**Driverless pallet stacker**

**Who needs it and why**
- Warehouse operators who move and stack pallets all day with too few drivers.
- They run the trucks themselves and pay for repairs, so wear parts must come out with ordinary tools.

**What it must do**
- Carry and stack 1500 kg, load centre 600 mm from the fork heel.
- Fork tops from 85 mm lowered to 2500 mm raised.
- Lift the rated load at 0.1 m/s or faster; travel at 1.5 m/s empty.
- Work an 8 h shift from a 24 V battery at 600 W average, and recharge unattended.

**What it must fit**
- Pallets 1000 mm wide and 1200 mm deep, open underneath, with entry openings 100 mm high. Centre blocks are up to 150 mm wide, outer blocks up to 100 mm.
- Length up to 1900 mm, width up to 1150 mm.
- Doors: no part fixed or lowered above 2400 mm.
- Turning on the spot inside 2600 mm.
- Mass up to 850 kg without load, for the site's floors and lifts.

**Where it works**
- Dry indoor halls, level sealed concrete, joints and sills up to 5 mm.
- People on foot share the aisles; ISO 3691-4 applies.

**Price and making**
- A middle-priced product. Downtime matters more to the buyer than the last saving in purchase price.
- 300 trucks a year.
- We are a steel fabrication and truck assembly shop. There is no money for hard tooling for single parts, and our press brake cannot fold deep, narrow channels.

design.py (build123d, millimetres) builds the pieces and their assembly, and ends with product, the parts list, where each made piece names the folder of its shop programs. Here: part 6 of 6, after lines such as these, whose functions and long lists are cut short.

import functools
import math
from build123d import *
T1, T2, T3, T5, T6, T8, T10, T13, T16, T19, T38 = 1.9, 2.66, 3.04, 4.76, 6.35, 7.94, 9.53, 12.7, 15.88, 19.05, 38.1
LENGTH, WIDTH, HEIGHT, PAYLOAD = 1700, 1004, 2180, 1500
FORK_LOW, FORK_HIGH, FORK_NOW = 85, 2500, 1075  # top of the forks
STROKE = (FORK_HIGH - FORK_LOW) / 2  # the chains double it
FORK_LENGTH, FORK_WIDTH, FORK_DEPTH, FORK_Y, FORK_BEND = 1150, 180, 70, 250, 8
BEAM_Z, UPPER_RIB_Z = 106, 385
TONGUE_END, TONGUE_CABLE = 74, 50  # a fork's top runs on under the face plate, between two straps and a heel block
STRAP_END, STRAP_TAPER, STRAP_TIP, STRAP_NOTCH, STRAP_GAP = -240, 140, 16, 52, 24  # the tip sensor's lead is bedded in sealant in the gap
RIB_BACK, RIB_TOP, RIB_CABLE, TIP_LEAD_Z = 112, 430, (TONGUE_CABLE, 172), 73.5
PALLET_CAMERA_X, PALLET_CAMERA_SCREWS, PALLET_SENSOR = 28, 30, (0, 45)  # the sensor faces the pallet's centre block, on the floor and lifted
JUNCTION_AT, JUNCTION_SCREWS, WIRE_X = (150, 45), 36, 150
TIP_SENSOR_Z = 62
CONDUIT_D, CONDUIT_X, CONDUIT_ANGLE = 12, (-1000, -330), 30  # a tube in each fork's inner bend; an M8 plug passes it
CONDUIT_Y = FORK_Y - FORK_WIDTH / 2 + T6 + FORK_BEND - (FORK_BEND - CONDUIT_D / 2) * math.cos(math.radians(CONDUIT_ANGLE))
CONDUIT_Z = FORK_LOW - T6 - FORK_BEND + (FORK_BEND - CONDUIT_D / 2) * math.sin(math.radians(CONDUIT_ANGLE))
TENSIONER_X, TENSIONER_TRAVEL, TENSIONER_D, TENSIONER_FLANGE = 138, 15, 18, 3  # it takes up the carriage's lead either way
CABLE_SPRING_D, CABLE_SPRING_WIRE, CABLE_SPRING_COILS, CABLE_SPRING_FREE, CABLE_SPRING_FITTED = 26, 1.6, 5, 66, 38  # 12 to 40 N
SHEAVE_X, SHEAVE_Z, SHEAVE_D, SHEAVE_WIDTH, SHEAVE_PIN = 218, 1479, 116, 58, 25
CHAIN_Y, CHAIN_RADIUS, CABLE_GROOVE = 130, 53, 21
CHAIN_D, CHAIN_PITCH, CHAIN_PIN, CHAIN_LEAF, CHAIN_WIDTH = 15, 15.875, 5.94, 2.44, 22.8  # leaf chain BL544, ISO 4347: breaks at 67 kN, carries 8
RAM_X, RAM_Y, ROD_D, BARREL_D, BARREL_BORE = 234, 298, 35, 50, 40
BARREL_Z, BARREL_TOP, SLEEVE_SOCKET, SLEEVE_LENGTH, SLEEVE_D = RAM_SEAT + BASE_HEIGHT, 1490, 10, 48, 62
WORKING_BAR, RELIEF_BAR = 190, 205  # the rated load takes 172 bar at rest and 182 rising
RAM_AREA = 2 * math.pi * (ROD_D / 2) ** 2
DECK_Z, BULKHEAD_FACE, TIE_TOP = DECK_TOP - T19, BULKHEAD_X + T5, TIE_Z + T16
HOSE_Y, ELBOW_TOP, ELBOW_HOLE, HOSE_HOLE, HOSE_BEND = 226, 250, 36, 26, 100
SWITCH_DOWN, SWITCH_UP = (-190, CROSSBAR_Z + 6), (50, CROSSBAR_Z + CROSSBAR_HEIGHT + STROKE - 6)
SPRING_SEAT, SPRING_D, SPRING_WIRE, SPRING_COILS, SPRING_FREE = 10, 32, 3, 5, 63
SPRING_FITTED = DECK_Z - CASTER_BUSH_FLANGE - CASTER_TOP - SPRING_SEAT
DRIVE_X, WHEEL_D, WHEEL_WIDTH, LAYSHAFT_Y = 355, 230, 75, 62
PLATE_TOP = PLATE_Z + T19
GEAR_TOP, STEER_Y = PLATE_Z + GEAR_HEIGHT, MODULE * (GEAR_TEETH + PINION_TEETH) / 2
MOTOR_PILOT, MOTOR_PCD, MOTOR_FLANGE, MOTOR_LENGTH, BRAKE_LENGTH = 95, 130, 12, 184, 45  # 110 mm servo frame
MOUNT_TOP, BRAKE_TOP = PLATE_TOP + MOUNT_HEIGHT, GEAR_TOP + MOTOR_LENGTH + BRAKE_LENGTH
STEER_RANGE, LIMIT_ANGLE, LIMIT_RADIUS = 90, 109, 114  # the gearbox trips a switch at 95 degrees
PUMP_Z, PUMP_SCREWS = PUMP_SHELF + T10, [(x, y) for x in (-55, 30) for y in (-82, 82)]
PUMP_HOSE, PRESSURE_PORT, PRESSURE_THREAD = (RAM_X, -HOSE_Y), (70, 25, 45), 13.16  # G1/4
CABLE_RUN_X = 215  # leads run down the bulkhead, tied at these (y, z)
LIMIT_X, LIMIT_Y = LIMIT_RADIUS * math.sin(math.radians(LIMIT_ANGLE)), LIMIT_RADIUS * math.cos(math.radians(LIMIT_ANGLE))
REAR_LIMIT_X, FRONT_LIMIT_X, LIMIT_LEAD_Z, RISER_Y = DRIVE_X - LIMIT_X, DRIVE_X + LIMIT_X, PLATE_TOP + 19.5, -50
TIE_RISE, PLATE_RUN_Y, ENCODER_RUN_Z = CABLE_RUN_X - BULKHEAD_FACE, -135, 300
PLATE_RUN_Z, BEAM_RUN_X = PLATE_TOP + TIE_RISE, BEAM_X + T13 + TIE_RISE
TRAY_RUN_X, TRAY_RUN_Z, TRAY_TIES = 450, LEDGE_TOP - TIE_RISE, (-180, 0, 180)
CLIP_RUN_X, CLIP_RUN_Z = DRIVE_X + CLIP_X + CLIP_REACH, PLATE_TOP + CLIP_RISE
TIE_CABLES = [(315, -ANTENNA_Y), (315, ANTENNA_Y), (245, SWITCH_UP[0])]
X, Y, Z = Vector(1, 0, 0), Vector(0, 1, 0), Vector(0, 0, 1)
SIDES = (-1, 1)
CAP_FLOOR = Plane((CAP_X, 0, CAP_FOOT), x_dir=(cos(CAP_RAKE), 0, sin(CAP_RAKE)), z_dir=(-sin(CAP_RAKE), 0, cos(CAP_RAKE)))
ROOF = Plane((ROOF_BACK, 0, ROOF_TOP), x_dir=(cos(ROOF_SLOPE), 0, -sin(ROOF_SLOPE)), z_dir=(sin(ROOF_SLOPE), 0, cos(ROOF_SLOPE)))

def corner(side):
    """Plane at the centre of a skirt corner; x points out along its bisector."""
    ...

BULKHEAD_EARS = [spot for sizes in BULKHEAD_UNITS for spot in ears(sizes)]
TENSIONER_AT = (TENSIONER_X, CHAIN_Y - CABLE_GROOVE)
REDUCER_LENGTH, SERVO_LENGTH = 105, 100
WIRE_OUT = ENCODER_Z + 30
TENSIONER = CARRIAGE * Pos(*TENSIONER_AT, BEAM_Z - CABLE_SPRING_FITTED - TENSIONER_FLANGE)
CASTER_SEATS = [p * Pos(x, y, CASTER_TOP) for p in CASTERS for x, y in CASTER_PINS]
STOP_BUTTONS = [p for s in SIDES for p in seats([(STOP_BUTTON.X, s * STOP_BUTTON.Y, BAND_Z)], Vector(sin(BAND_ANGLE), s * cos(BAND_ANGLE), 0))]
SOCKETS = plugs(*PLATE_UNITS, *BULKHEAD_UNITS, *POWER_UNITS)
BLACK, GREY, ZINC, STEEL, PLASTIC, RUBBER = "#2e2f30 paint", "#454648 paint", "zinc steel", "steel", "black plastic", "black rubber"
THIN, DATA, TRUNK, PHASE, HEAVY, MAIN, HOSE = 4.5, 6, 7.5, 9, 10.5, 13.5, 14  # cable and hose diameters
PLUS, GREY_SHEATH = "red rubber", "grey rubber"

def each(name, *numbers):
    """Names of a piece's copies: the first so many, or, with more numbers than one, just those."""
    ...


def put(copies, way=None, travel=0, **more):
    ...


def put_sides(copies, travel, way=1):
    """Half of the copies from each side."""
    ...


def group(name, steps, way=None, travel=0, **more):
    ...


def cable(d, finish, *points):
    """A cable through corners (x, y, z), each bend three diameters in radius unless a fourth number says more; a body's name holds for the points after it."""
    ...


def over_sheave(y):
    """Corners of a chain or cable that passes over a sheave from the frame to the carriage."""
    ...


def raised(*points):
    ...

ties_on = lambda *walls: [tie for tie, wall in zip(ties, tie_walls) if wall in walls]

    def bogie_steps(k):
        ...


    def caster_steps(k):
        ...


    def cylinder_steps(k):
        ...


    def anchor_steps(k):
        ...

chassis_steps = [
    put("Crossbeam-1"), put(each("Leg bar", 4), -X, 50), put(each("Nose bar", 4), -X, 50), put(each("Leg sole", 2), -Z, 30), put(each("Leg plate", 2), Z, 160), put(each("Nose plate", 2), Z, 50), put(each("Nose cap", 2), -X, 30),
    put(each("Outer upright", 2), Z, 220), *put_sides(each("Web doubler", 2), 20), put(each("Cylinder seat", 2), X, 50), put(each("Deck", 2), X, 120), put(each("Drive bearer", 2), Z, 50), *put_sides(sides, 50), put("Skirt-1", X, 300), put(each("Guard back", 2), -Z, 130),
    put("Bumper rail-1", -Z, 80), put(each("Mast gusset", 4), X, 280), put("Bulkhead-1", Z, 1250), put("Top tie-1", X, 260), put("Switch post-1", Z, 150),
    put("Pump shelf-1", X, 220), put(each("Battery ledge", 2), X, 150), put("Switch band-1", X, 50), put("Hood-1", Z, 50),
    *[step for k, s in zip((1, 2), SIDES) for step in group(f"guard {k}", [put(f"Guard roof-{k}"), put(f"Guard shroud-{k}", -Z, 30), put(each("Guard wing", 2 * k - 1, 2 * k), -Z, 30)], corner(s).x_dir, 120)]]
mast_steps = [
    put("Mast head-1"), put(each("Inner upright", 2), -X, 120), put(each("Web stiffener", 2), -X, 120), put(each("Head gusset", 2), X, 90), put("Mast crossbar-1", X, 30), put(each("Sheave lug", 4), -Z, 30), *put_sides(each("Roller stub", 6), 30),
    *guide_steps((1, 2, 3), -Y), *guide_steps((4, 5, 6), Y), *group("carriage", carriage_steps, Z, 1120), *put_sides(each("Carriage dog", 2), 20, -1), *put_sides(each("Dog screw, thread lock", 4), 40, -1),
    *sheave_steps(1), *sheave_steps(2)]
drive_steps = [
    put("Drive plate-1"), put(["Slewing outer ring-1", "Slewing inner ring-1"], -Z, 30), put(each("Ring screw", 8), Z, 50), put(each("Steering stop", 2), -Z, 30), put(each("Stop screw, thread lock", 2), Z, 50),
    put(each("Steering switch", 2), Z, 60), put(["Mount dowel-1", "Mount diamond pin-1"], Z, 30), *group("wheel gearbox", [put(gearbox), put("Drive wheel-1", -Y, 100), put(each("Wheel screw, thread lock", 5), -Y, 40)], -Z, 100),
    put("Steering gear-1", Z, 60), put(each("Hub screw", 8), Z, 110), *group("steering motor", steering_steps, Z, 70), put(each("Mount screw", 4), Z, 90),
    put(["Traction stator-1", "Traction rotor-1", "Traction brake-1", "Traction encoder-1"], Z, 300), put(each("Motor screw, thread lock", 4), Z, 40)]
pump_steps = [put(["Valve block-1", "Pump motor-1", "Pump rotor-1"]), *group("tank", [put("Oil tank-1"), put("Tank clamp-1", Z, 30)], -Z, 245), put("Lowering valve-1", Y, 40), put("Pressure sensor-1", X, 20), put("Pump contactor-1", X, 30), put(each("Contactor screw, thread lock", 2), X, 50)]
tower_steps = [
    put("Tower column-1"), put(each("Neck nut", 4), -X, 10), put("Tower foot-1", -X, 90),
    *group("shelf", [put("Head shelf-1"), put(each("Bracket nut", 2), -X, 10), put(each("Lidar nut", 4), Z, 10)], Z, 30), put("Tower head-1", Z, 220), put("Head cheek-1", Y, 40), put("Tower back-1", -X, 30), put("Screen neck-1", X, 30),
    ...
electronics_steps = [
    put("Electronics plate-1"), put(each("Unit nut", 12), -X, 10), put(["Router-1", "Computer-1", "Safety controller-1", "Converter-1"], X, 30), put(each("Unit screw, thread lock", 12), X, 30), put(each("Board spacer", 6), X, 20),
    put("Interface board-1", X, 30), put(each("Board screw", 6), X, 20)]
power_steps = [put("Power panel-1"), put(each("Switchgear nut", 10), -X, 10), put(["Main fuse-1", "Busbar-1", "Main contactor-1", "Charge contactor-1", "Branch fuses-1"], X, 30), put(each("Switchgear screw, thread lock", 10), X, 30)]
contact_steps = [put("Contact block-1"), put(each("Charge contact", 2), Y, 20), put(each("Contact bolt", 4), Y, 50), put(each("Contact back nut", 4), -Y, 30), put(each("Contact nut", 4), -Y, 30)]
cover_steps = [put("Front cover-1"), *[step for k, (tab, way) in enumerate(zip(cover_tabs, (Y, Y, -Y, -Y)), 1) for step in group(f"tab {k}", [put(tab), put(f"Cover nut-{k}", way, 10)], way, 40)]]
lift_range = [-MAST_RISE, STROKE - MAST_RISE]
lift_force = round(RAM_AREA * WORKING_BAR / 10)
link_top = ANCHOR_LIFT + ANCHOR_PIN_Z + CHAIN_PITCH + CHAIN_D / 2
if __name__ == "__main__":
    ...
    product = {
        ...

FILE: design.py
        "springs": [{"copy": f"Caster spring-{k + 1}", "from": [f"caster {k // 4 + 1}", p.position + Z * SPRING_SEAT], "to": ["frame", p.position + Z * (SPRING_SEAT + SPRING_FITTED)]} for k, p in enumerate(CASTER_SEATS)]
                   + [{"copy": "Cable spring-1", "from": ["tensioner", TENSIONER.position + Z * TENSIONER_FLANGE], "to": ["carriage", TENSIONER.position + Z * (TENSIONER_FLANGE + CABLE_SPRING_FITTED)]}],
        "rolls": {"along": X, "driven_by": "traction",
                  "wheels": [["traction", "Drive wheel-1"], *[[f"load roller {k}", f"Load roller-{k}"] for k in range(1, 5)], *[[f"caster wheel {k}", f"Caster wheel-{k}"] for k in (1, 2)]]},
        "drives": [
            {"joint": "lift", "by": ["Cylinder barrel-1", "Piston rod-1"], "rated": lift_force, "peak": round(RAM_AREA * RELIEF_BAR / 10), "speed": 55, "brake": True},  # two 35 mm plungers; the brake is a check valve
            {"joint": "steering", "by": ["Steering motor-1", "Steering shaft-1"], "rated": 250, "peak": 500, "speed": 60},  # 1.27 N m x 50 x 5, less losses
            {"joint": "traction", "by": ["Traction stator-1", "Traction rotor-1"], "rated": 99, "peak": 272, "speed": 781, "brake": True}],  # 4.5 N m x 24, less losses; 1.5 m/s on a tyre worn by 10 mm
        # The spring brake alone slows the empty truck at 0.28 g, where it would pitch at 0.34, and the laden one at 0.11 g.
        # With the rated load's centre 600 mm above the forks at full height, where the mast sways 40 mm, it tips at 3.4 degrees or with 100 J, so it stacks on level floors and travels with the forks low.
        # A leg that strikes something gives it 9 J at the 0.1 m/s allowed there; with the forks at 1 m, 80 J of the 230 that would tip it at 0.3 m/s. It lifts a pallet only when the pallet sensor sees it home.
        # The forks span 680 mm, for open pallets 1000 wide.
        "tools": [{"on": f"Fork-{k}", "at": [-600, s * FORK_Y, FORK_NOW], "payload_kg": PAYLOAD / 2} for k, s in enumerate(SIDES, 1)],
        "carries": [{"on": each("Fork", 2), "newtons": PAYLOAD * 9.81}],

        # Rails. Battery: 24 V, 350 A plug, 200 A fuse, main contactor and branch fuses, on 50 mm2. Branches, on 25 mm2: traction driver (100 A fuse; 80 A, 200 A peak),
        # steering driver (30 A fuse; 25 A, 60 A peak), pump (150 A fuse) and charging (125 A fuse). While the pump runs the truck only creeps, so the sum stays under 200 A.
        # Precharge: from the 10 A fuse through a relay and 4.7 ohm to the drivers' link capacitors, 5.5 A at most. The safety controller closes the main contactor when both drivers report their link within 1.5 V of the battery, and gives up after 1 s.
        # Charging: the docking contacts lie behind the charge contactor. The socket is wired past it, so a charger wakes a flat battery with the key off; its pilot keeps the main contactor open.
        # Control: 10 A fuse, key switch, isolated converter 24 V 10 A, for computer, router, safety controller and interface board. The board feeds the drivers' logic through a 1 A fuse.
        # Two safe rails, 24 V 1 A each, loop through separate contacts of the safety controller: one for the pump contactor, one for the lowering valve.
        # Traction motor, brake and encoder: traction driver. Steering motor, encoder and limit switches: steering driver. Both drivers, battery and safety controller: CAN, through the interface board.
        # Pump contactor, lowering valve, charge contactor, fan, light strips, beacon: low-side outputs of the interface board. Mast switches, selector, screen button: its inputs.
        # On the board, like sockets have like pins: supply JST VH, safe loops Micro-Fit 3 and 2 ways, coils JST XA 3, 2 and 4 ways, lamps and fan XH 2, mast switches XH 3, contacts PH 2, CAN PH 3, CAN with supply XH 4.
        # Stop buttons, reset, bumper, scanners, pendant, selector, charging pilot, pressure sensor, height encoder and the safe outputs of both motors' encoders: two channels each to the safety controller.
        # It switches the scanners' fields with speed, direction and steering angle. It allows 1.5 m/s empty, 1.2 laden and 0.1 g in curves; 0.3 m/s forks first, with the forks above 300 mm, or while the pump runs; 0.1 m/s with the forks above 1 m.
        # It opens only the lifting rail at 110% of the rated load (105% above 2.1 m) and at full height; the load can still be lowered.
        # It opens only the lowering rail when the pressure says that the chains are slack; the pump can still take them up.
        # A scanner's trip is a watched stop by the motor at 0.23 g at most, after which the brake closes. A stop button, the bumper or a missed ramp drops the main contactor, the precharge relay, both drivers' torque and both safe rails.
        # Lidar, cameras, range sensors, screen, loudspeaker and the carriage's junction box: computer. Antennas: router. Cables, hoses and chains
        "cables": [
            # leaf chains, draw wire and hoses
            *[cable(CHAIN_D, "blackened steel", (SHEAVE_X + CHAIN_RADIUS, s * CHAIN_Y, TIE_TOP + link_top), *over_sheave(s * CHAIN_Y),
                  *raised((SHEAVE_X - CHAIN_RADIUS, s * CHAIN_Y, BEAM_Z + T19 + link_top))) for s in SIDES],  # chains
            cable(1, STEEL, (WIRE_X, -15, WIRE_OUT), "carriage", *raised((WIRE_X, -15, BEAM_Z - 8))),  # draw wire
            cable(HOSE, RUBBER, (*PUMP_HOSE, PUMP_Z + 10), (*PUMP_HOSE, 450, HOSE_BEND), (RAM_X, 14 - HOSE_Y, 370, HOSE_BEND), (*PUMP_HOSE, 290, HOSE_BEND), (*PUMP_HOSE, ELBOW_TOP)),  # hose to cylinder 1
            cable(HOSE, RUBBER, (RAM_X, -190, PUMP_Z + 46), (RAM_X, 205, PUMP_Z + 46, HOSE_BEND), (RAM_X, 205, 380, HOSE_BEND), (RAM_X, HOSE_Y, 295, HOSE_BEND), (RAM_X, HOSE_Y, ELBOW_TOP)),  # hose to cylinder 2
            # battery rail
            cable(MAIN, PLUS, (400, 345, 960), (400, 345, 735), (345, 305, 735), (305, 305, 735)),  # battery to fuse
            cable(MAIN, RUBBER, (430, 345, 960), (430, 345, 660), (365, 320, 660), (305, 320, 660)),  # battery to busbar
            cable(MAIN, PLUS, (305, 275, 705), (400, 275, 705), (400, 290, 540), (337, 290, 540)),  # fuse to main contactor
            cable(MAIN, PLUS, (337, 260, 540), (445, 260, 540), (445, 290, 375), (305, 290, 375)),  # on to the branch fuses
            cable(HEAVY, PLUS, (305, 290, 345), (385, 290, 345), (385, 370, 345), (385, 370, 615), (315, 370, 615), (315, 145, 615), (315, 145, 700), (315, -10, 700), (272, -10, 700)),  # 100 A fuse to traction driver
            cable(HEAVY, RUBBER, (272, -40, 700), (360, -40, 700), (360, -40, 780), (360, 260, 780), (360, 260, 660), (305, 260, 660)),  # its return
            cable(HEAVY, PLUS, (305, 320, 345), (380, 320, 345), (380, 320, 495), (310, 320, 495), (310, 135, 495), (310, 135, 685), (262, 135, 685)),  # 30 A fuse to steering driver
            cable(HEAVY, RUBBER, (262, 105, 685), (345, 105, 685), (345, 105, 755), (345, 190, 755), (345, 190, 630), (345, 260, 630), (305, 260, 630)),  # its return
            cable(HEAVY, PLUS, (305, 260, 345), (430, 260, 345), (CLIP_RUN_X, 200, CLIP_RUN_Z), (CLIP_RUN_X, -165, CLIP_RUN_Z), (505, -297, 520),
                  (505, -297, 694.5), (455, -297, 694.5)),  # 150 A fuse to pump contactor
            cable(HEAVY, PLUS, (455, -267, 694.5), (495, -267, 694.5), (495, -267, 625), (495, -175, 625), (352, -175, 625), (352, -175, 704.5), (352, -212, 704.5)),  # on to pump motor
            cable(HEAVY, RUBBER, (352, -212, 734.5), (352, -115, 734.5), (275, -115, 734.5), (275, -115, 660), (275, 165, 660), (360, 165, 660), (360, 290, 660), (305, 290, 660)),  # its return
            cable(HEAVY, PLUS, (350, 374.5, 470), (350, 330, 470), (350, 330, 360), (350, 260, 360), (420, 260, 360), (420, 260, 435), (337, 260, 435)),  # charging plus
            cable(HEAVY, PLUS, (337, 290, 435), (400, 290, 435), (400, 375, 435), (400, 375, 705), (400, 305, 705), (305, 305, 705)),  # charge contactor to fuse
            cable(HEAVY, RUBBER, (350, 374.5, 530), (350, 320, 530), (350, 320, 630), (305, 320, 630)),  # charging minus
            cable(HEAVY, PLUS, (350, 355, 704), (350, 305, 704), (305, 305, 705)),  # charging socket to fuse
            cable(HEAVY, RUBBER, (350, 355, 660), (350, 320, 660), (305, 320, 660)),  # its return
            cable(THIN, PLUS, (305, 275, 735), (325, 275, 735), (325, 190, 735), (270, 190, 735), (270, 190, 615), (270, -95, 615), (252, -95, 615)),  # 10 A fuse to precharge relay
            cable(THIN, PLUS, (252, -125, 615), (270, -125, 615), (270, -125, 585), (237, -125, 585)),  # on to its resistor
            cable(THIN, PLUS, (237, -95, 585), (255, -95, 585), (255, 36, 585), (255, 36, 700), (290, 36, 700), (290, -10, 700), (272, -10, 700)),  # on to the drivers' link, behind the main contactor
            # drive unit; the hairpins take the steering, and the fixed leads keep out of their sweep
            *[cable(PHASE, "orange rubber", (272, y, 700), (470, y, 700), (470, y, z), "steering", (x, -65, z), (x, -65, GEAR_TOP + MOTOR_LENGTH - 4)) for x, y, z in ((369, -70, 615), (355, -100, 630), (341, -130, 645))],  # three phases
            cable(DATA, GREY_SHEATH, (272, -60, 730), (335, -60, 730), (335, -20, 730), (440, -20, 730), (440, -20, 655), "steering", (397, 0, 655), (397, 0, BRAKE_TOP)),  # traction brake
            cable(DATA, GREY_SHEATH, (272, -40, 730), (318, -40, 730), (318, 5, 730), (425, 5, 730), (425, 5, 675), "steering", (DRIVE_X, 0, 675), (DRIVE_X, 0, BRAKE_TOP + 30)),  # traction encoder
            cable(TRUNK, "orange rubber", (262, 75, 685), (425, 75, 685), (425, 75, 570), (425, 127.5, 570), (397, 127.5, 570)),  # steering motor
            cable(DATA, GREY_SHEATH, (262, 125, 715), (300, 125, 715), (300, 125, 675), (300, 85, 675), (420, 85, 675), (420, 85, 605), (420, 127.5, 605), (395, 127.5, 605)),  # steering encoder
            cable(THIN, GREY_SHEATH, (262, 85, 715), (295, 85, 715), (295, 85, 640), (CABLE_RUN_X, 85, 640), (CABLE_RUN_X, LIMIT_Y, 640), (CABLE_RUN_X, LIMIT_Y, LIMIT_LEAD_Z),
                  (REAR_LIMIT_X, LIMIT_Y, LIMIT_LEAD_Z), (REAR_LIMIT_X, LIMIT_Y, PLATE_TOP + 6)),  # steering limit
            cable(THIN, GREY_SHEATH, (262, 85, 745), (305, 85, 745), (305, 55, 745), (305, 55, 650), (CABLE_RUN_X, 55, 650), (CABLE_RUN_X, RISER_Y, 650), (CABLE_RUN_X, RISER_Y, PLATE_RUN_Z),
                  (CABLE_RUN_X, PLATE_RUN_Y, PLATE_RUN_Z), (FRONT_LIMIT_X, PLATE_RUN_Y, PLATE_RUN_Z), (FRONT_LIMIT_X, -90, PLATE_RUN_Z), (FRONT_LIMIT_X, -70, LIMIT_LEAD_Z),
                  (FRONT_LIMIT_X, LIMIT_Y, LIMIT_LEAD_Z), (FRONT_LIMIT_X, LIMIT_Y, PLATE_TOP + 6)),  # steering limit
            # control rail
            cable(THIN, PLUS, (305, 275, 735), (325, 275, 735), (325, 275, 785), (270, 275, 785), (270, 275, 1125), (305, 275, 1125), (305, 275, 1270), (415, 275, 1270), (415, 5, 1270),
                  (415, 5, 1312), (436, 5, 1312)),  # fuse to key switch
            cable(THIN, PLUS, (436, -5, 1312), (405, -5, 1312), (405, -5, 1270), (405, 265, 1270), (355, 265, 1270), (355, 265, 1225), (355, 300, 1225), (322, 300, 1225)),  # on to converter
            cable(THIN, RUBBER, (322, 300, 1165), (380, 300, 1165), (380, 300, 1070), (380, 335, 1070), (380, 335, 765), (325, 335, 765), (325, 335, 630), (325, 290, 630), (305, 290, 630)),  # its return
            cable(THIN, RUBBER, (322, 300, 1195), (370, 300, 1195), (370, 225, 1195), (337, 225, 1195)),  # to safety controller
            cable(THIN, RUBBER, (322, 320, 1165), (360, 320, 1165), (360, 320, 1115), (330, 320, 1115), (330, 100, 1115), (330, 100, 1160), (284, 100, 1160)),  # to interface board
            cable(THIN, RUBBER, (322, 320, 1195), (400, 320, 1195), (400, 320, 1250), (400, -90, 1250), (400, -90, 1180), (370, -90, 1180), (370, -90, 1210), (337, -90, 1210)),  # to computer
            cable(THIN, RUBBER, (322, 320, 1225), (355, 320, 1225), (355, 320, 1255), (405, 320, 1255), (405, -295, 1255), (365, -295, 1255), (365, -295, 1210), (312, -295, 1210)),  # to router
            # stop circuit
            cable(THIN, "yellow rubber", (337, 165, 1225), (370, 165, 1225), (370, 120, 1225), (340, 120, 1225), (340, 120, 1270), (397, 120, 1270), (397, -290, 1270), (397, -290, 1312),
                  (397, -317, 1312), (403, -330, 1312)),  # stop button
            cable(THIN, "yellow rubber", (337, 225, 1225), (390, 225, 1225), (390, 225, 1255), (360, 225, 1255), (360, 225, 1312), (397, 225, 1312), (397, 317, 1312), (403, 330, 1312)),  # stop button
            cable(THIN, "yellow rubber", (337, 165, 1195), (410, 165, 1195), (410, 165, 1245), (410, -205, 1245), (365, -205, 1245), (365, -205, 1312), (462, -205, 1312)),  # reset button
            cable(DATA, "yellow rubber", (337, 205, 1225), (405, 205, 1225), (405, 165, 1225), (365, 165, 1225), (365, 165, 1312), (365, 215, 1312), (442, 215, 1312)),  # pendant socket
            cable(DATA, "yellow rubber", (337, 165, 1165), (375, 165, 1165), (375, 165, 1105), (215, 165, 1105), (215, -175, 1105), (215, -175, 265), (450, -175, 265), (450, -348, 265),
                  (450, -348, 180), (469, -371, 180)),  # scanner
            cable(DATA, "yellow rubber", (337, 225, 1165), (380, 225, 1165), (380, 225, 1105), (255, 225, 1105), (255, 275, 1105), (255, 275, 315), (450, 275, 315), (450, 348, 315),
                  (450, 348, 180), (469, 371, 180)),  # scanner
            cable(THIN, "yellow rubber", (337, 205, 1165), (370, 205, 1165), (370, 205, 1105), (235, 205, 1105), (235, 265, 1105), (235, 265, 280), (265, 265, 280), (265, 355, 280),
                  (235, 355, 280), (235, 355, 65), (260, 355, 40), (260, 427, 40)),  # bumper
            cable(THIN, "yellow rubber", (337, 185, 1165), (375, 185, 1165), (375, 155, 1165), (375, 155, 1100), (215, 155, 1100), (215, 155, 780), (215, -80, 780), (305, -80, 780),
                  (305, -80, 730), (272, -80, 730)),  # torque off, traction
            cable(THIN, "yellow rubber", (337, 185, 1195), (380, 185, 1195), (380, 185, 1105), (215, 185, 1105), (215, 185, 745), (295, 185, 745), (295, 125, 745), (262, 125, 745)),  # torque off, steering
            cable(THIN, "yellow rubber", (337, 205, 1195), (375, 205, 1195), (375, 205, 1100), (260, 205, 1100), (260, 205, 570), (375, 205, 570), (375, 275, 570), (337, 275, 570)),  # main contactor coil
            cable(DATA, "yellow rubber", (337, 185, 1135), (400, 185, 1135), (400, 185, 1095), (400, 25, 1095), (260, 25, 1095), (260, 25, 735), (425, 25, 735), (425, 25, 695), "steering",
                  (340, 0, 695), (340, 0, BRAKE_TOP + 30)),  # speed and direction
            cable(DATA, "yellow rubber", (337, 215, 1255), (385, 215, 1255), (385, 215, 1100), (385, STEER_Y, 1100), (260, STEER_Y, 1100), (260, STEER_Y, 775), (DRIVE_X, STEER_Y, 775),
                  (DRIVE_X, STEER_Y, MOUNT_TOP + REDUCER_LENGTH + SERVO_LENGTH + 28)),  # steering angle
            cable(THIN, "yellow rubber", (337, 165, 1135), (375, 165, 1135), (375, 175, 1100), (215, 175, 1100), (215, 175, ENCODER_RUN_Z), (215, -110, ENCODER_RUN_Z), (BEAM_RUN_X, -110, 240),
                  (BEAM_RUN_X, -110, 115), (230, -110, 90), (230, -110, 55), (156, -110, 55), (156, -62, 55)),  # fork height
            cable(THIN, "yellow rubber", (337, 205, 1135), (375, 205, 1135), (375, 215, 1100), (260, 215, 1100), (260, 215, 770), (385, 215, 770), (420, 215, TRAY_RUN_Z), (TRAY_RUN_X, 215, TRAY_RUN_Z),
                  (TRAY_RUN_X, -257, TRAY_RUN_Z), (TRAY_RUN_X, -257, 740), (505, -257, 740), (505, -257, 544.5), (470, -257, 544.5)),  # oil pressure
            cable(THIN, "yellow rubber", (337, 195, 1255), (375, 195, 1255), (375, 135, 1255), (295, 135, 1255), (295, 10, 1255), (295, 10, 1420), (295, 25, 1460), (295, 25, 1733),
                  (335, 7, 1733), (370, 7, 1733), (370, 7, 1637), (386, 7, 1637)),  # mode
            cable(THIN, "yellow rubber", (337, 185, 1225), (390, 185, 1225), (390, 185, 1160), (390, -20, 1160), (284, -20, 1160)),  # safe rail for lifting
            cable(THIN, "yellow rubber", (337, 225, 1135), (395, 225, 1135), (395, 100, 1135), (395, 10, 1146), (284, 10, 1146)),  # safe rail for lowering
            cable(THIN, "yellow rubber", (337, 155, 1255), (385, 155, 1255), (385, 155, 1100), (250, 155, 1100), (250, 155, 785), (250, -185, 785), (250, -185, 645), (285, -185, 645),
                  (285, -110, 645), (252, -110, 645)),  # precharge relay coil
            cable(THIN, "yellow rubber", (337, 235, 1255), (385, 235, 1255), (385, 235, 1100), (255, 235, 1100), (255, 235, 775), (350, 235, 775), (350, 235, 682), (350, 365, 682)),  # charging socket's pilot
            # interface board
            cable(THIN, RUBBER, (284, -5, 1160), (315, -5, 1160), (315, -5, 1110), (270, -5, 1110), (270, -270, 1110), (270, -270, 780), (430, -270, 780), (430, -235, 780),
                  (430, -235, 665), (430, -252, 665)),  # pump contactor coil
            cable(THIN, RUBBER, (284, 10, 1160), (315, 10, 1160), (315, 10, 1105), (215, 10, 1105), (215, 10, 780), (340, 10, 780), (340, -150, 780), (340, -150, 545.5), (340, -170, 545.5)),  # lowering valve
            cable(THIN, RUBBER, (284, 25, 1160), (320, 25, 1160), (320, -10, 1160), (320, -10, 1100), (255, -10, 1100), (255, -250, 1100), (255, -250, 1195), (220, -250, 1195), (220, -161, 1195)),  # fan
            cable(THIN, RUBBER, (284, 40, 1160), (330, 40, 1160), (330, 40, 1125), (330, -330, 1125), (298, -330, 1125), (298, -330, 896), (298, -395, 896)),  # light strip
            cable(THIN, RUBBER, (284, 55, 1160), (345, 55, 1160), (345, 55, 1120), (345, 340, 1120), (298, 340, 1120), (298, 340, 896), (298, 395, 896)),  # light strip
            cable(THIN, RUBBER, (284, 70, 1160), (315, 70, 1160), (315, 70, 1270), (270, 70, 1270), (270, 70, 1320), (270, -10, 1320), (300, -10, 1320), (300, -10, 1380), (300, -55, 1380),
                  (300, -55, 2085), (300, 0, 2085), (405, 0, 2085), (405, 0, 2102)),  # beacon
            cable(THIN, RUBBER, (284, 85, 1160), (315, 85, 1160), (315, 85, 1100), (315, 120, 1100), (260, 120, 1100), (260, 120, 755), (295, 120, 755), (295, 240, 755), (295, 240, 465),
                  (375, 240, 465), (375, 275, 465), (337, 275, 465)),  # charge contactor coil
            cable(THIN, GREY_SHEATH, (284, -20, 1230), (315, -20, 1230), (315, -55, 1230), (280, -55, 1230), (280, -55, 1105), (280, -160, 1105), (220, -160, 1105), (220, -160, 345),
                  (270, -160, 345), (270, -190, 345), (270, *SWITCH_DOWN), (245, *SWITCH_DOWN)),  # lower mast switch
            cable(THIN, GREY_SHEATH, (284, -5, 1230), (325, -5, 1230), (325, -5, 1305), (325, 50, 1305), (*TIE_CABLES[2], 1305), (*TIE_CABLES[2], 1380), (260, 50, 1430),
                  (260, *SWITCH_UP), (245, *SWITCH_UP)),  # upper mast switch
            cable(THIN, GREY_SHEATH, (284, 10, 1230), (335, 10, 1230), (335, -30, 1230), (335, -30, 1270), (305, -30, 1270), (305, -30, 1240), (305, 0, 1240), (305, 0, 1730),
                  (370, 0, 1730), (370, 0, 1637), (386, 0, 1637)),  # selector
            cable(THIN, GREY_SHEATH, (284, 25, 1230), (340, 25, 1230), (340, 25, 1270), (340, -12, 1270), (310, -12, 1270), (310, -12, 1740), (370, -12, 1740), (370, -12, 1700),
                  (370, -42, 1680), (370, -42, 1637), (386, -42, 1637)),  # screen button
            cable(THIN, "purple rubber", (284, 40, 1230), (370, 40, 1230), (370, 40, 1175), (370, -110, 1175), (370, -110, 1210), (337, -110, 1210)),  # CAN to computer
            cable(THIN, "purple rubber", (284, 55, 1230), (325, 55, 1230), (325, 105, 1230), (325, 105, 1105), (215, 105, 1105), (215, 105, 780), (295, 105, 780), (295, 105, 745),
                  (262, 105, 745)),  # CAN and logic supply to steering driver
            cable(THIN, "purple rubber", (262, 105, 715), (315, 105, 715), (315, 105, 760), (315, -100, 760), (315, -100, 730), (272, -100, 730)),  # on to traction driver
            cable(THIN, "purple rubber", (284, 70, 1230), (315, 70, 1230), (315, 135, 1230), (315, 135, 1100), (375, 135, 1100), (375, 348, 1100), (435, 348, 1100), (435, 348, 1040)),  # CAN to battery
            cable(THIN, "purple rubber", (284, 85, 1230), (315, 85, 1230), (315, 85, 1200), (375, 85, 1200), (375, 175, 1200), (375, 175, 1255), (337, 175, 1255)),  # CAN to safety controller
            # computer and router
            cable(DATA, GREY_SHEATH, (337, -210, 1210), (375, -210, 1210), (375, -210, 1255), (375, -295, 1255), (375, -295, 1180), (312, -295, 1180)),  # Ethernet
            cable(THIN, RUBBER, (312, -315, 1210), (345, -315, 1210), (345, -315, 1310), (315, -315, 1310), (315, -265, 1310), (315, -265, 1511), (321, -265, 1538.5)),  # antenna
            cable(THIN, RUBBER, (312, -315, 1180), (355, -315, 1180), (355, -315, 1325), (355, 265, 1325), (355, 265, 1295), (315, 265, 1295), (315, 265, 1511), (321, 265, 1538.5)),  # antenna
            cable(THIN, RUBBER, (337, -100, 1180), (375, -100, 1180), (375, -100, 1210), (345, -100, 1210), (345, -100, 1285), (220, -100, 1285), (220, 265, 1285), (220, 265, 1195), (220, 161, 1195)),  # loudspeaker
            cable(DATA, GREY_SHEATH, (337, -130, 1210), (375, -130, 1210), (375, -60, 1210), (315, -60, 1210), (315, -60, 1260), (315, 0, 1260), (315, 0, 1370), (315, 65, 1370),
                  (315, 65, 2085), (315, 15, 2085), (405, 15, 2085), (405, 15, 2035), (436, 15, 2035)),  # lidar
            cable(DATA, GREY_SHEATH, (337, -120, 1180), (385, -120, 1180), (385, -120, 1240), (385, -15, 1240), (305, -15, 1240), (305, -15, 1375), (305, -65, 1375), (305, -65, 2090),
                  (305, -20, 2090), (478, -20, 2090)),  # head camera
            cable(DATA, GREY_SHEATH, (337, -150, 1210), (375, -150, 1210), (375, -150, 1250), (335, -150, 1250), (335, -40, 1250), (295, -40, 1250), (295, 0, 1250), (295, 0, 1960),
                  (403.5, 0, 1960), (429, 0, 1940)),  # depth camera
            cable(TRUNK, GREY_SHEATH, (337, -140, 1180), (380, -140, 1180), (380, -140, 1250), (380, 10, 1250), (305, 10, 1250), (305, 10, 1745), (382.5, 10, 1745)),  # screen
            cable(THIN, GREY_SHEATH, (337, -200, 1180), (370, -200, 1180), (370, -200, 1135), (335, -200, 1135), (335, -365, 1135), (269, -365, 1135), (269, -365, 1166), (269, -415, 1166)),  # side camera
            cable(THIN, GREY_SHEATH, (337, -160, 1180), (420, -160, 1180), (420, -160, 1250), (420, 365, 1250), (269, 365, 1250), (269, 365, 1166), (269, 415, 1166)),  # side camera
            cable(THIN, GREY_SHEATH, (337, -180, 1180), (370, -180, 1180), (370, -180, 1125), (340, -180, 1125), (340, -370, 1125), (269, -370, 1125), (269, -370, 1090), (269, -426.5, 1090)),  # side range sensor
            cable(THIN, GREY_SHEATH, (337, -170, 1210), (370, -170, 1210), (370, -170, 1120), (335, -170, 1120), (335, 295, 1120), (269, 295, 1120), (269, 295, 1090), (269, 426.5, 1090)),  # side range sensor
            # carriage
            cable(DATA, RUBBER, (337, -190, 1210), (390, -190, 1210), (390, -190, 1255), (390, 109, 1255), (325, 109, 1255), (325, 109, 1305), (271, 109, 1305),
                  *over_sheave(TENSIONER_AT[1])[:-1], "tensioner", *raised((*TENSIONER_AT, 185), (*TENSIONER_AT, 38)), "carriage", *raised((88, 66, 38), (88, 66, 158), (122, 66, 158))),  # over a sheave to the junction box
            *[cable(THIN, GREY_SHEATH, "carriage", *raised((-1095, s * FORK_Y, TIP_SENSOR_Z), (-1075, s * FORK_Y, TIP_SENSOR_Z), (-1020, s * CONDUIT_Y, CONDUIT_Z), (CONDUIT_X[1] + 15, s * CONDUIT_Y, CONDUIT_Z),
                  (STRAP_END + 10, s * FORK_Y, TIP_LEAD_Z), (TONGUE_CABLE, s * FORK_Y, TIP_LEAD_Z), (TONGUE_CABLE, s * FORK_Y, RIB_CABLE[1]), (RIB_CABLE[0], 45 + s * 18, RIB_CABLE[1]), (122, 45 + s * 18, RIB_CABLE[1]))) for s in SIDES],  # fork tips
            cable(THIN, GREY_SHEATH, "carriage", *raised((55, *PALLET_SENSOR), (85, *PALLET_SENSOR), (85, 0, 150), (85, 35, 150), (122, 35, 150))),  # pallet sensor
            cable(DATA, GREY_SHEATH, "carriage", *raised((48, 20, 85), (72, 20, 85), (72, 55, 110), (72, 55, 140), (122, 55, 140))),  # pallet camera
        ],
        "order": [
            *chassis_steps, put([*each("Cable grommet", 5), "Cable grommet-10", "Hose grommet-1"], Z, 12), put("Cable grommet-6", X, 15), put("Cable gland-1", path=[Z * 12, X * -220]),
            put(ties_on("Bulkhead-1"), X, 320), put(ties_on("Crossbeam-1"), path=[X * 40, Z * 150, X * 280]),
            *bogie_steps(1), *bogie_steps(2), put(each("Axle set screw, thread lock", 4), -Z, 30),
            *caster_steps(1), *caster_steps(2),
            put("Height encoder-1", -X, 80), put(each("Encoder screw, thread lock", 2), -X, 30), put(each("Mast switch", 2), X, 30), *cylinder_steps(1), *cylinder_steps(2),
            *[put(f"Burst valve-{k}", path=[Y * -45 * s, Z * -200]) for k, s in enumerate(SIDES, 1)], *[put(f"Hose elbow-{k}", path=[Y * -8.5 * s, Z * -260]) for k, s in enumerate(SIDES, 1)],
            *anchor_steps(1), *anchor_steps(2), *group("mast", mast_steps, Z, 1580), put(each("Head screw, thread lock", 2), Z, 80), put(each("Foot washer", 2), -Z, 10), put(each("Foot screw, thread lock", 2), -Z, 60),
            put(each("Drive shim", 1, 3), Z, 20), put(each("Drive shim", 2, 4), Z, 20), *group("drive", drive_steps, path=[[0, 0, 312], [300, 0, 0]]), put(each("Drive screw", 8), Z, 360),
            put(ties_on("Drive plate-1"), Z, 20), put(each("Cable clip", 3), Z, 20), put(each("Clip screw, thread lock", 3), Z, 30),
            *group("power pack", pump_steps, X, 260), put(each("Pump screw, thread lock", 1, 3), path=[Z * 30, X * 200]), put(each("Pump screw, thread lock", 2, 4), Z, 290),
            put(["Tower dowel-1", "Tower diamond pin-1"], Z, 30), *group("tower", tower_steps, Z, 260), put(each("Tower screw", 4), -Z, 140), put("Loom grommet-1", -Z, 20),
            *[step for k, p in enumerate(STOP_BUTTONS, 1) for step in (put(f"Stop button-{k}", Plane(p).z_dir, 60), put(f"Panel nut-{k}", -Plane(p).z_dir, 50))],
            put(["Key switch-1", "Service socket-1", "Small button-1"], X, 60), put([*each("Panel nut", 3, 4), "Button nut-1"], path=[X * -50, Z * -100]),
            put(each("Antenna", 2), ROOF.z_dir, 30), put(each("Antenna nut", 2), -ROOF.z_dir, 30),
            *group("cap", [put("Top cap-1"), put(each("Cap nut plate", 4), path=[[0, 0, 20], [-120, 0, 0]])], CAP_FLOOR.x_dir, 140), put(each("Cap screw", 4), -CAP_FLOOR.z_dir, 30),
            *put_sides(each("Light grommet", 2), 15, -1), *put_sides(each("Light strip", 2), 20), *put_sides(each("Light screw", 4), 20, -1), *group("charging contacts", contact_steps, Y, 50), put(each("Block washer", 4), Y, 10), put(each("Block screw", 4), Y, 30),
            *put_sides(each("Side bracket", 2), 30), *put_sides(each("Side bracket screw, thread lock", 4), 20), *put_sides(each("Lead grommet", 4), 15), put(each("Side range sensor", 2), path=[Z * 50, X * 60]), put(each("Side camera", 2), X, 60),
            put(each("Side sensor screw", 4), Z, 20), put(each("Side sensor screw", 5, 6, 7, 8), -Z, 20), 
            put(["Bumper-1", "Bumper carrier-1"], X, 320), put(each("Carrier screw, thread lock", 8), -Z, 20),
            *[put(f"Scanner-{k}", path=[out * 5.5, Z * -45, out * 110]) for k, out in enumerate((corner(s).x_dir for s in SIDES), 1)], put(each("Scanner screw", 8), Z, 16),
            *[put(each("Shroud screw", n, n + 1), way, 15) for n, way in zip((1, 3, 5, 7), (corner(s).y_dir * k for s in SIDES for k in SIDES))],
            put(["Traction driver-1", "Steering driver-1", "Precharge relay-1", "Precharge resistor-1", "Fan-1", "Speaker-1"], X, 300), put(each("Driver screw, thread lock", len(BULKHEAD_EARS)) + each("Fan screw", 8), X, 40),
            *group("power panel", power_steps, X, 320), put(each("Panel screw, thread lock", 3), X, 30), put("Charging socket-1", Y, 50), put(each("Socket screw, thread lock", 2), Y, 20),
            *group("electronics", electronics_steps, path=[X * 35, Z * -60, X * 280]), put(each("Panel screw, thread lock", *range(4, 10)), path=[X * 30, Z * -8, X * 130, Z * -60]),
            put([*each("Plug", len(SOCKETS) - 1), "Wired plug-1"], X, 30), *group("tray", [put("Battery tray-1"), put(each("Tray nut", 4), -X, 10), put(ties_on("Battery tray-1"), -Z, 60)], X, 240),
            put(each("Tray washer", 4), Z, 10), put(each("Tray screw, thread lock", 2), Z, 30), put(each("Clamp rod", 2), Z, 40), put(each("Rod nut", 2), Z, 300), put(each("Rod nut", 3, 4), -Z, 20),
            *group("battery", [put("Battery-1"), put("Battery plug-1", Y, 18), put(each("Plug screw", 2), Y, 20)], X, 240), put("Battery stop-1", X, 20), put(each("Battery stop screw, thread lock", 4), X, 30),
            put("Battery clamp-1", path=[[0, 0, 25], [150, 0, 0]]), put(each("Clamp nut", 2), Z, 30), put("Data plate-1", -Y, 20),
            *group("front cover", cover_steps, X, 280), *put_sides(each("Cover screw", 4), 20)],
        "show": [
            {"move": {"lift": lift_range[0]}, "seconds": 1}, {"move": {"traction": -300}, "seconds": 1.2}, {"move": {"lift": lift_range[1]}, "seconds": 2}, {"move": {"lift": 0}, "seconds": 1},
            {"move": {"traction": 0}, "seconds": 1}, {"move": {"steering": STEER_RANGE}, "seconds": 0.6}, {"move": {"steering": 0}, "seconds": 0.6}],
        "spec": {"size": [LENGTH, WIDTH, HEIGHT], "grams": 769000, "volts": 24, "watts": 600, "run_hours": 8,
                 "work": [{"drive": "lift", "by": "fluid", "out": "carriage", "travel": STROKE, "newtons": 2 * PAYLOAD * 9.81, "rated": lift_force}],  # on the inner mast; the forks go twice as far with half the force
                 "flows": [{"of": "oil", "bar": RELIEF_BAR, "in": [RAM_X, -HOSE_Y, ELBOW_TOP - 4], "out": [RAM_X, -RAM_Y, BARREL_Z + 50], "bore": 6}]},
    }
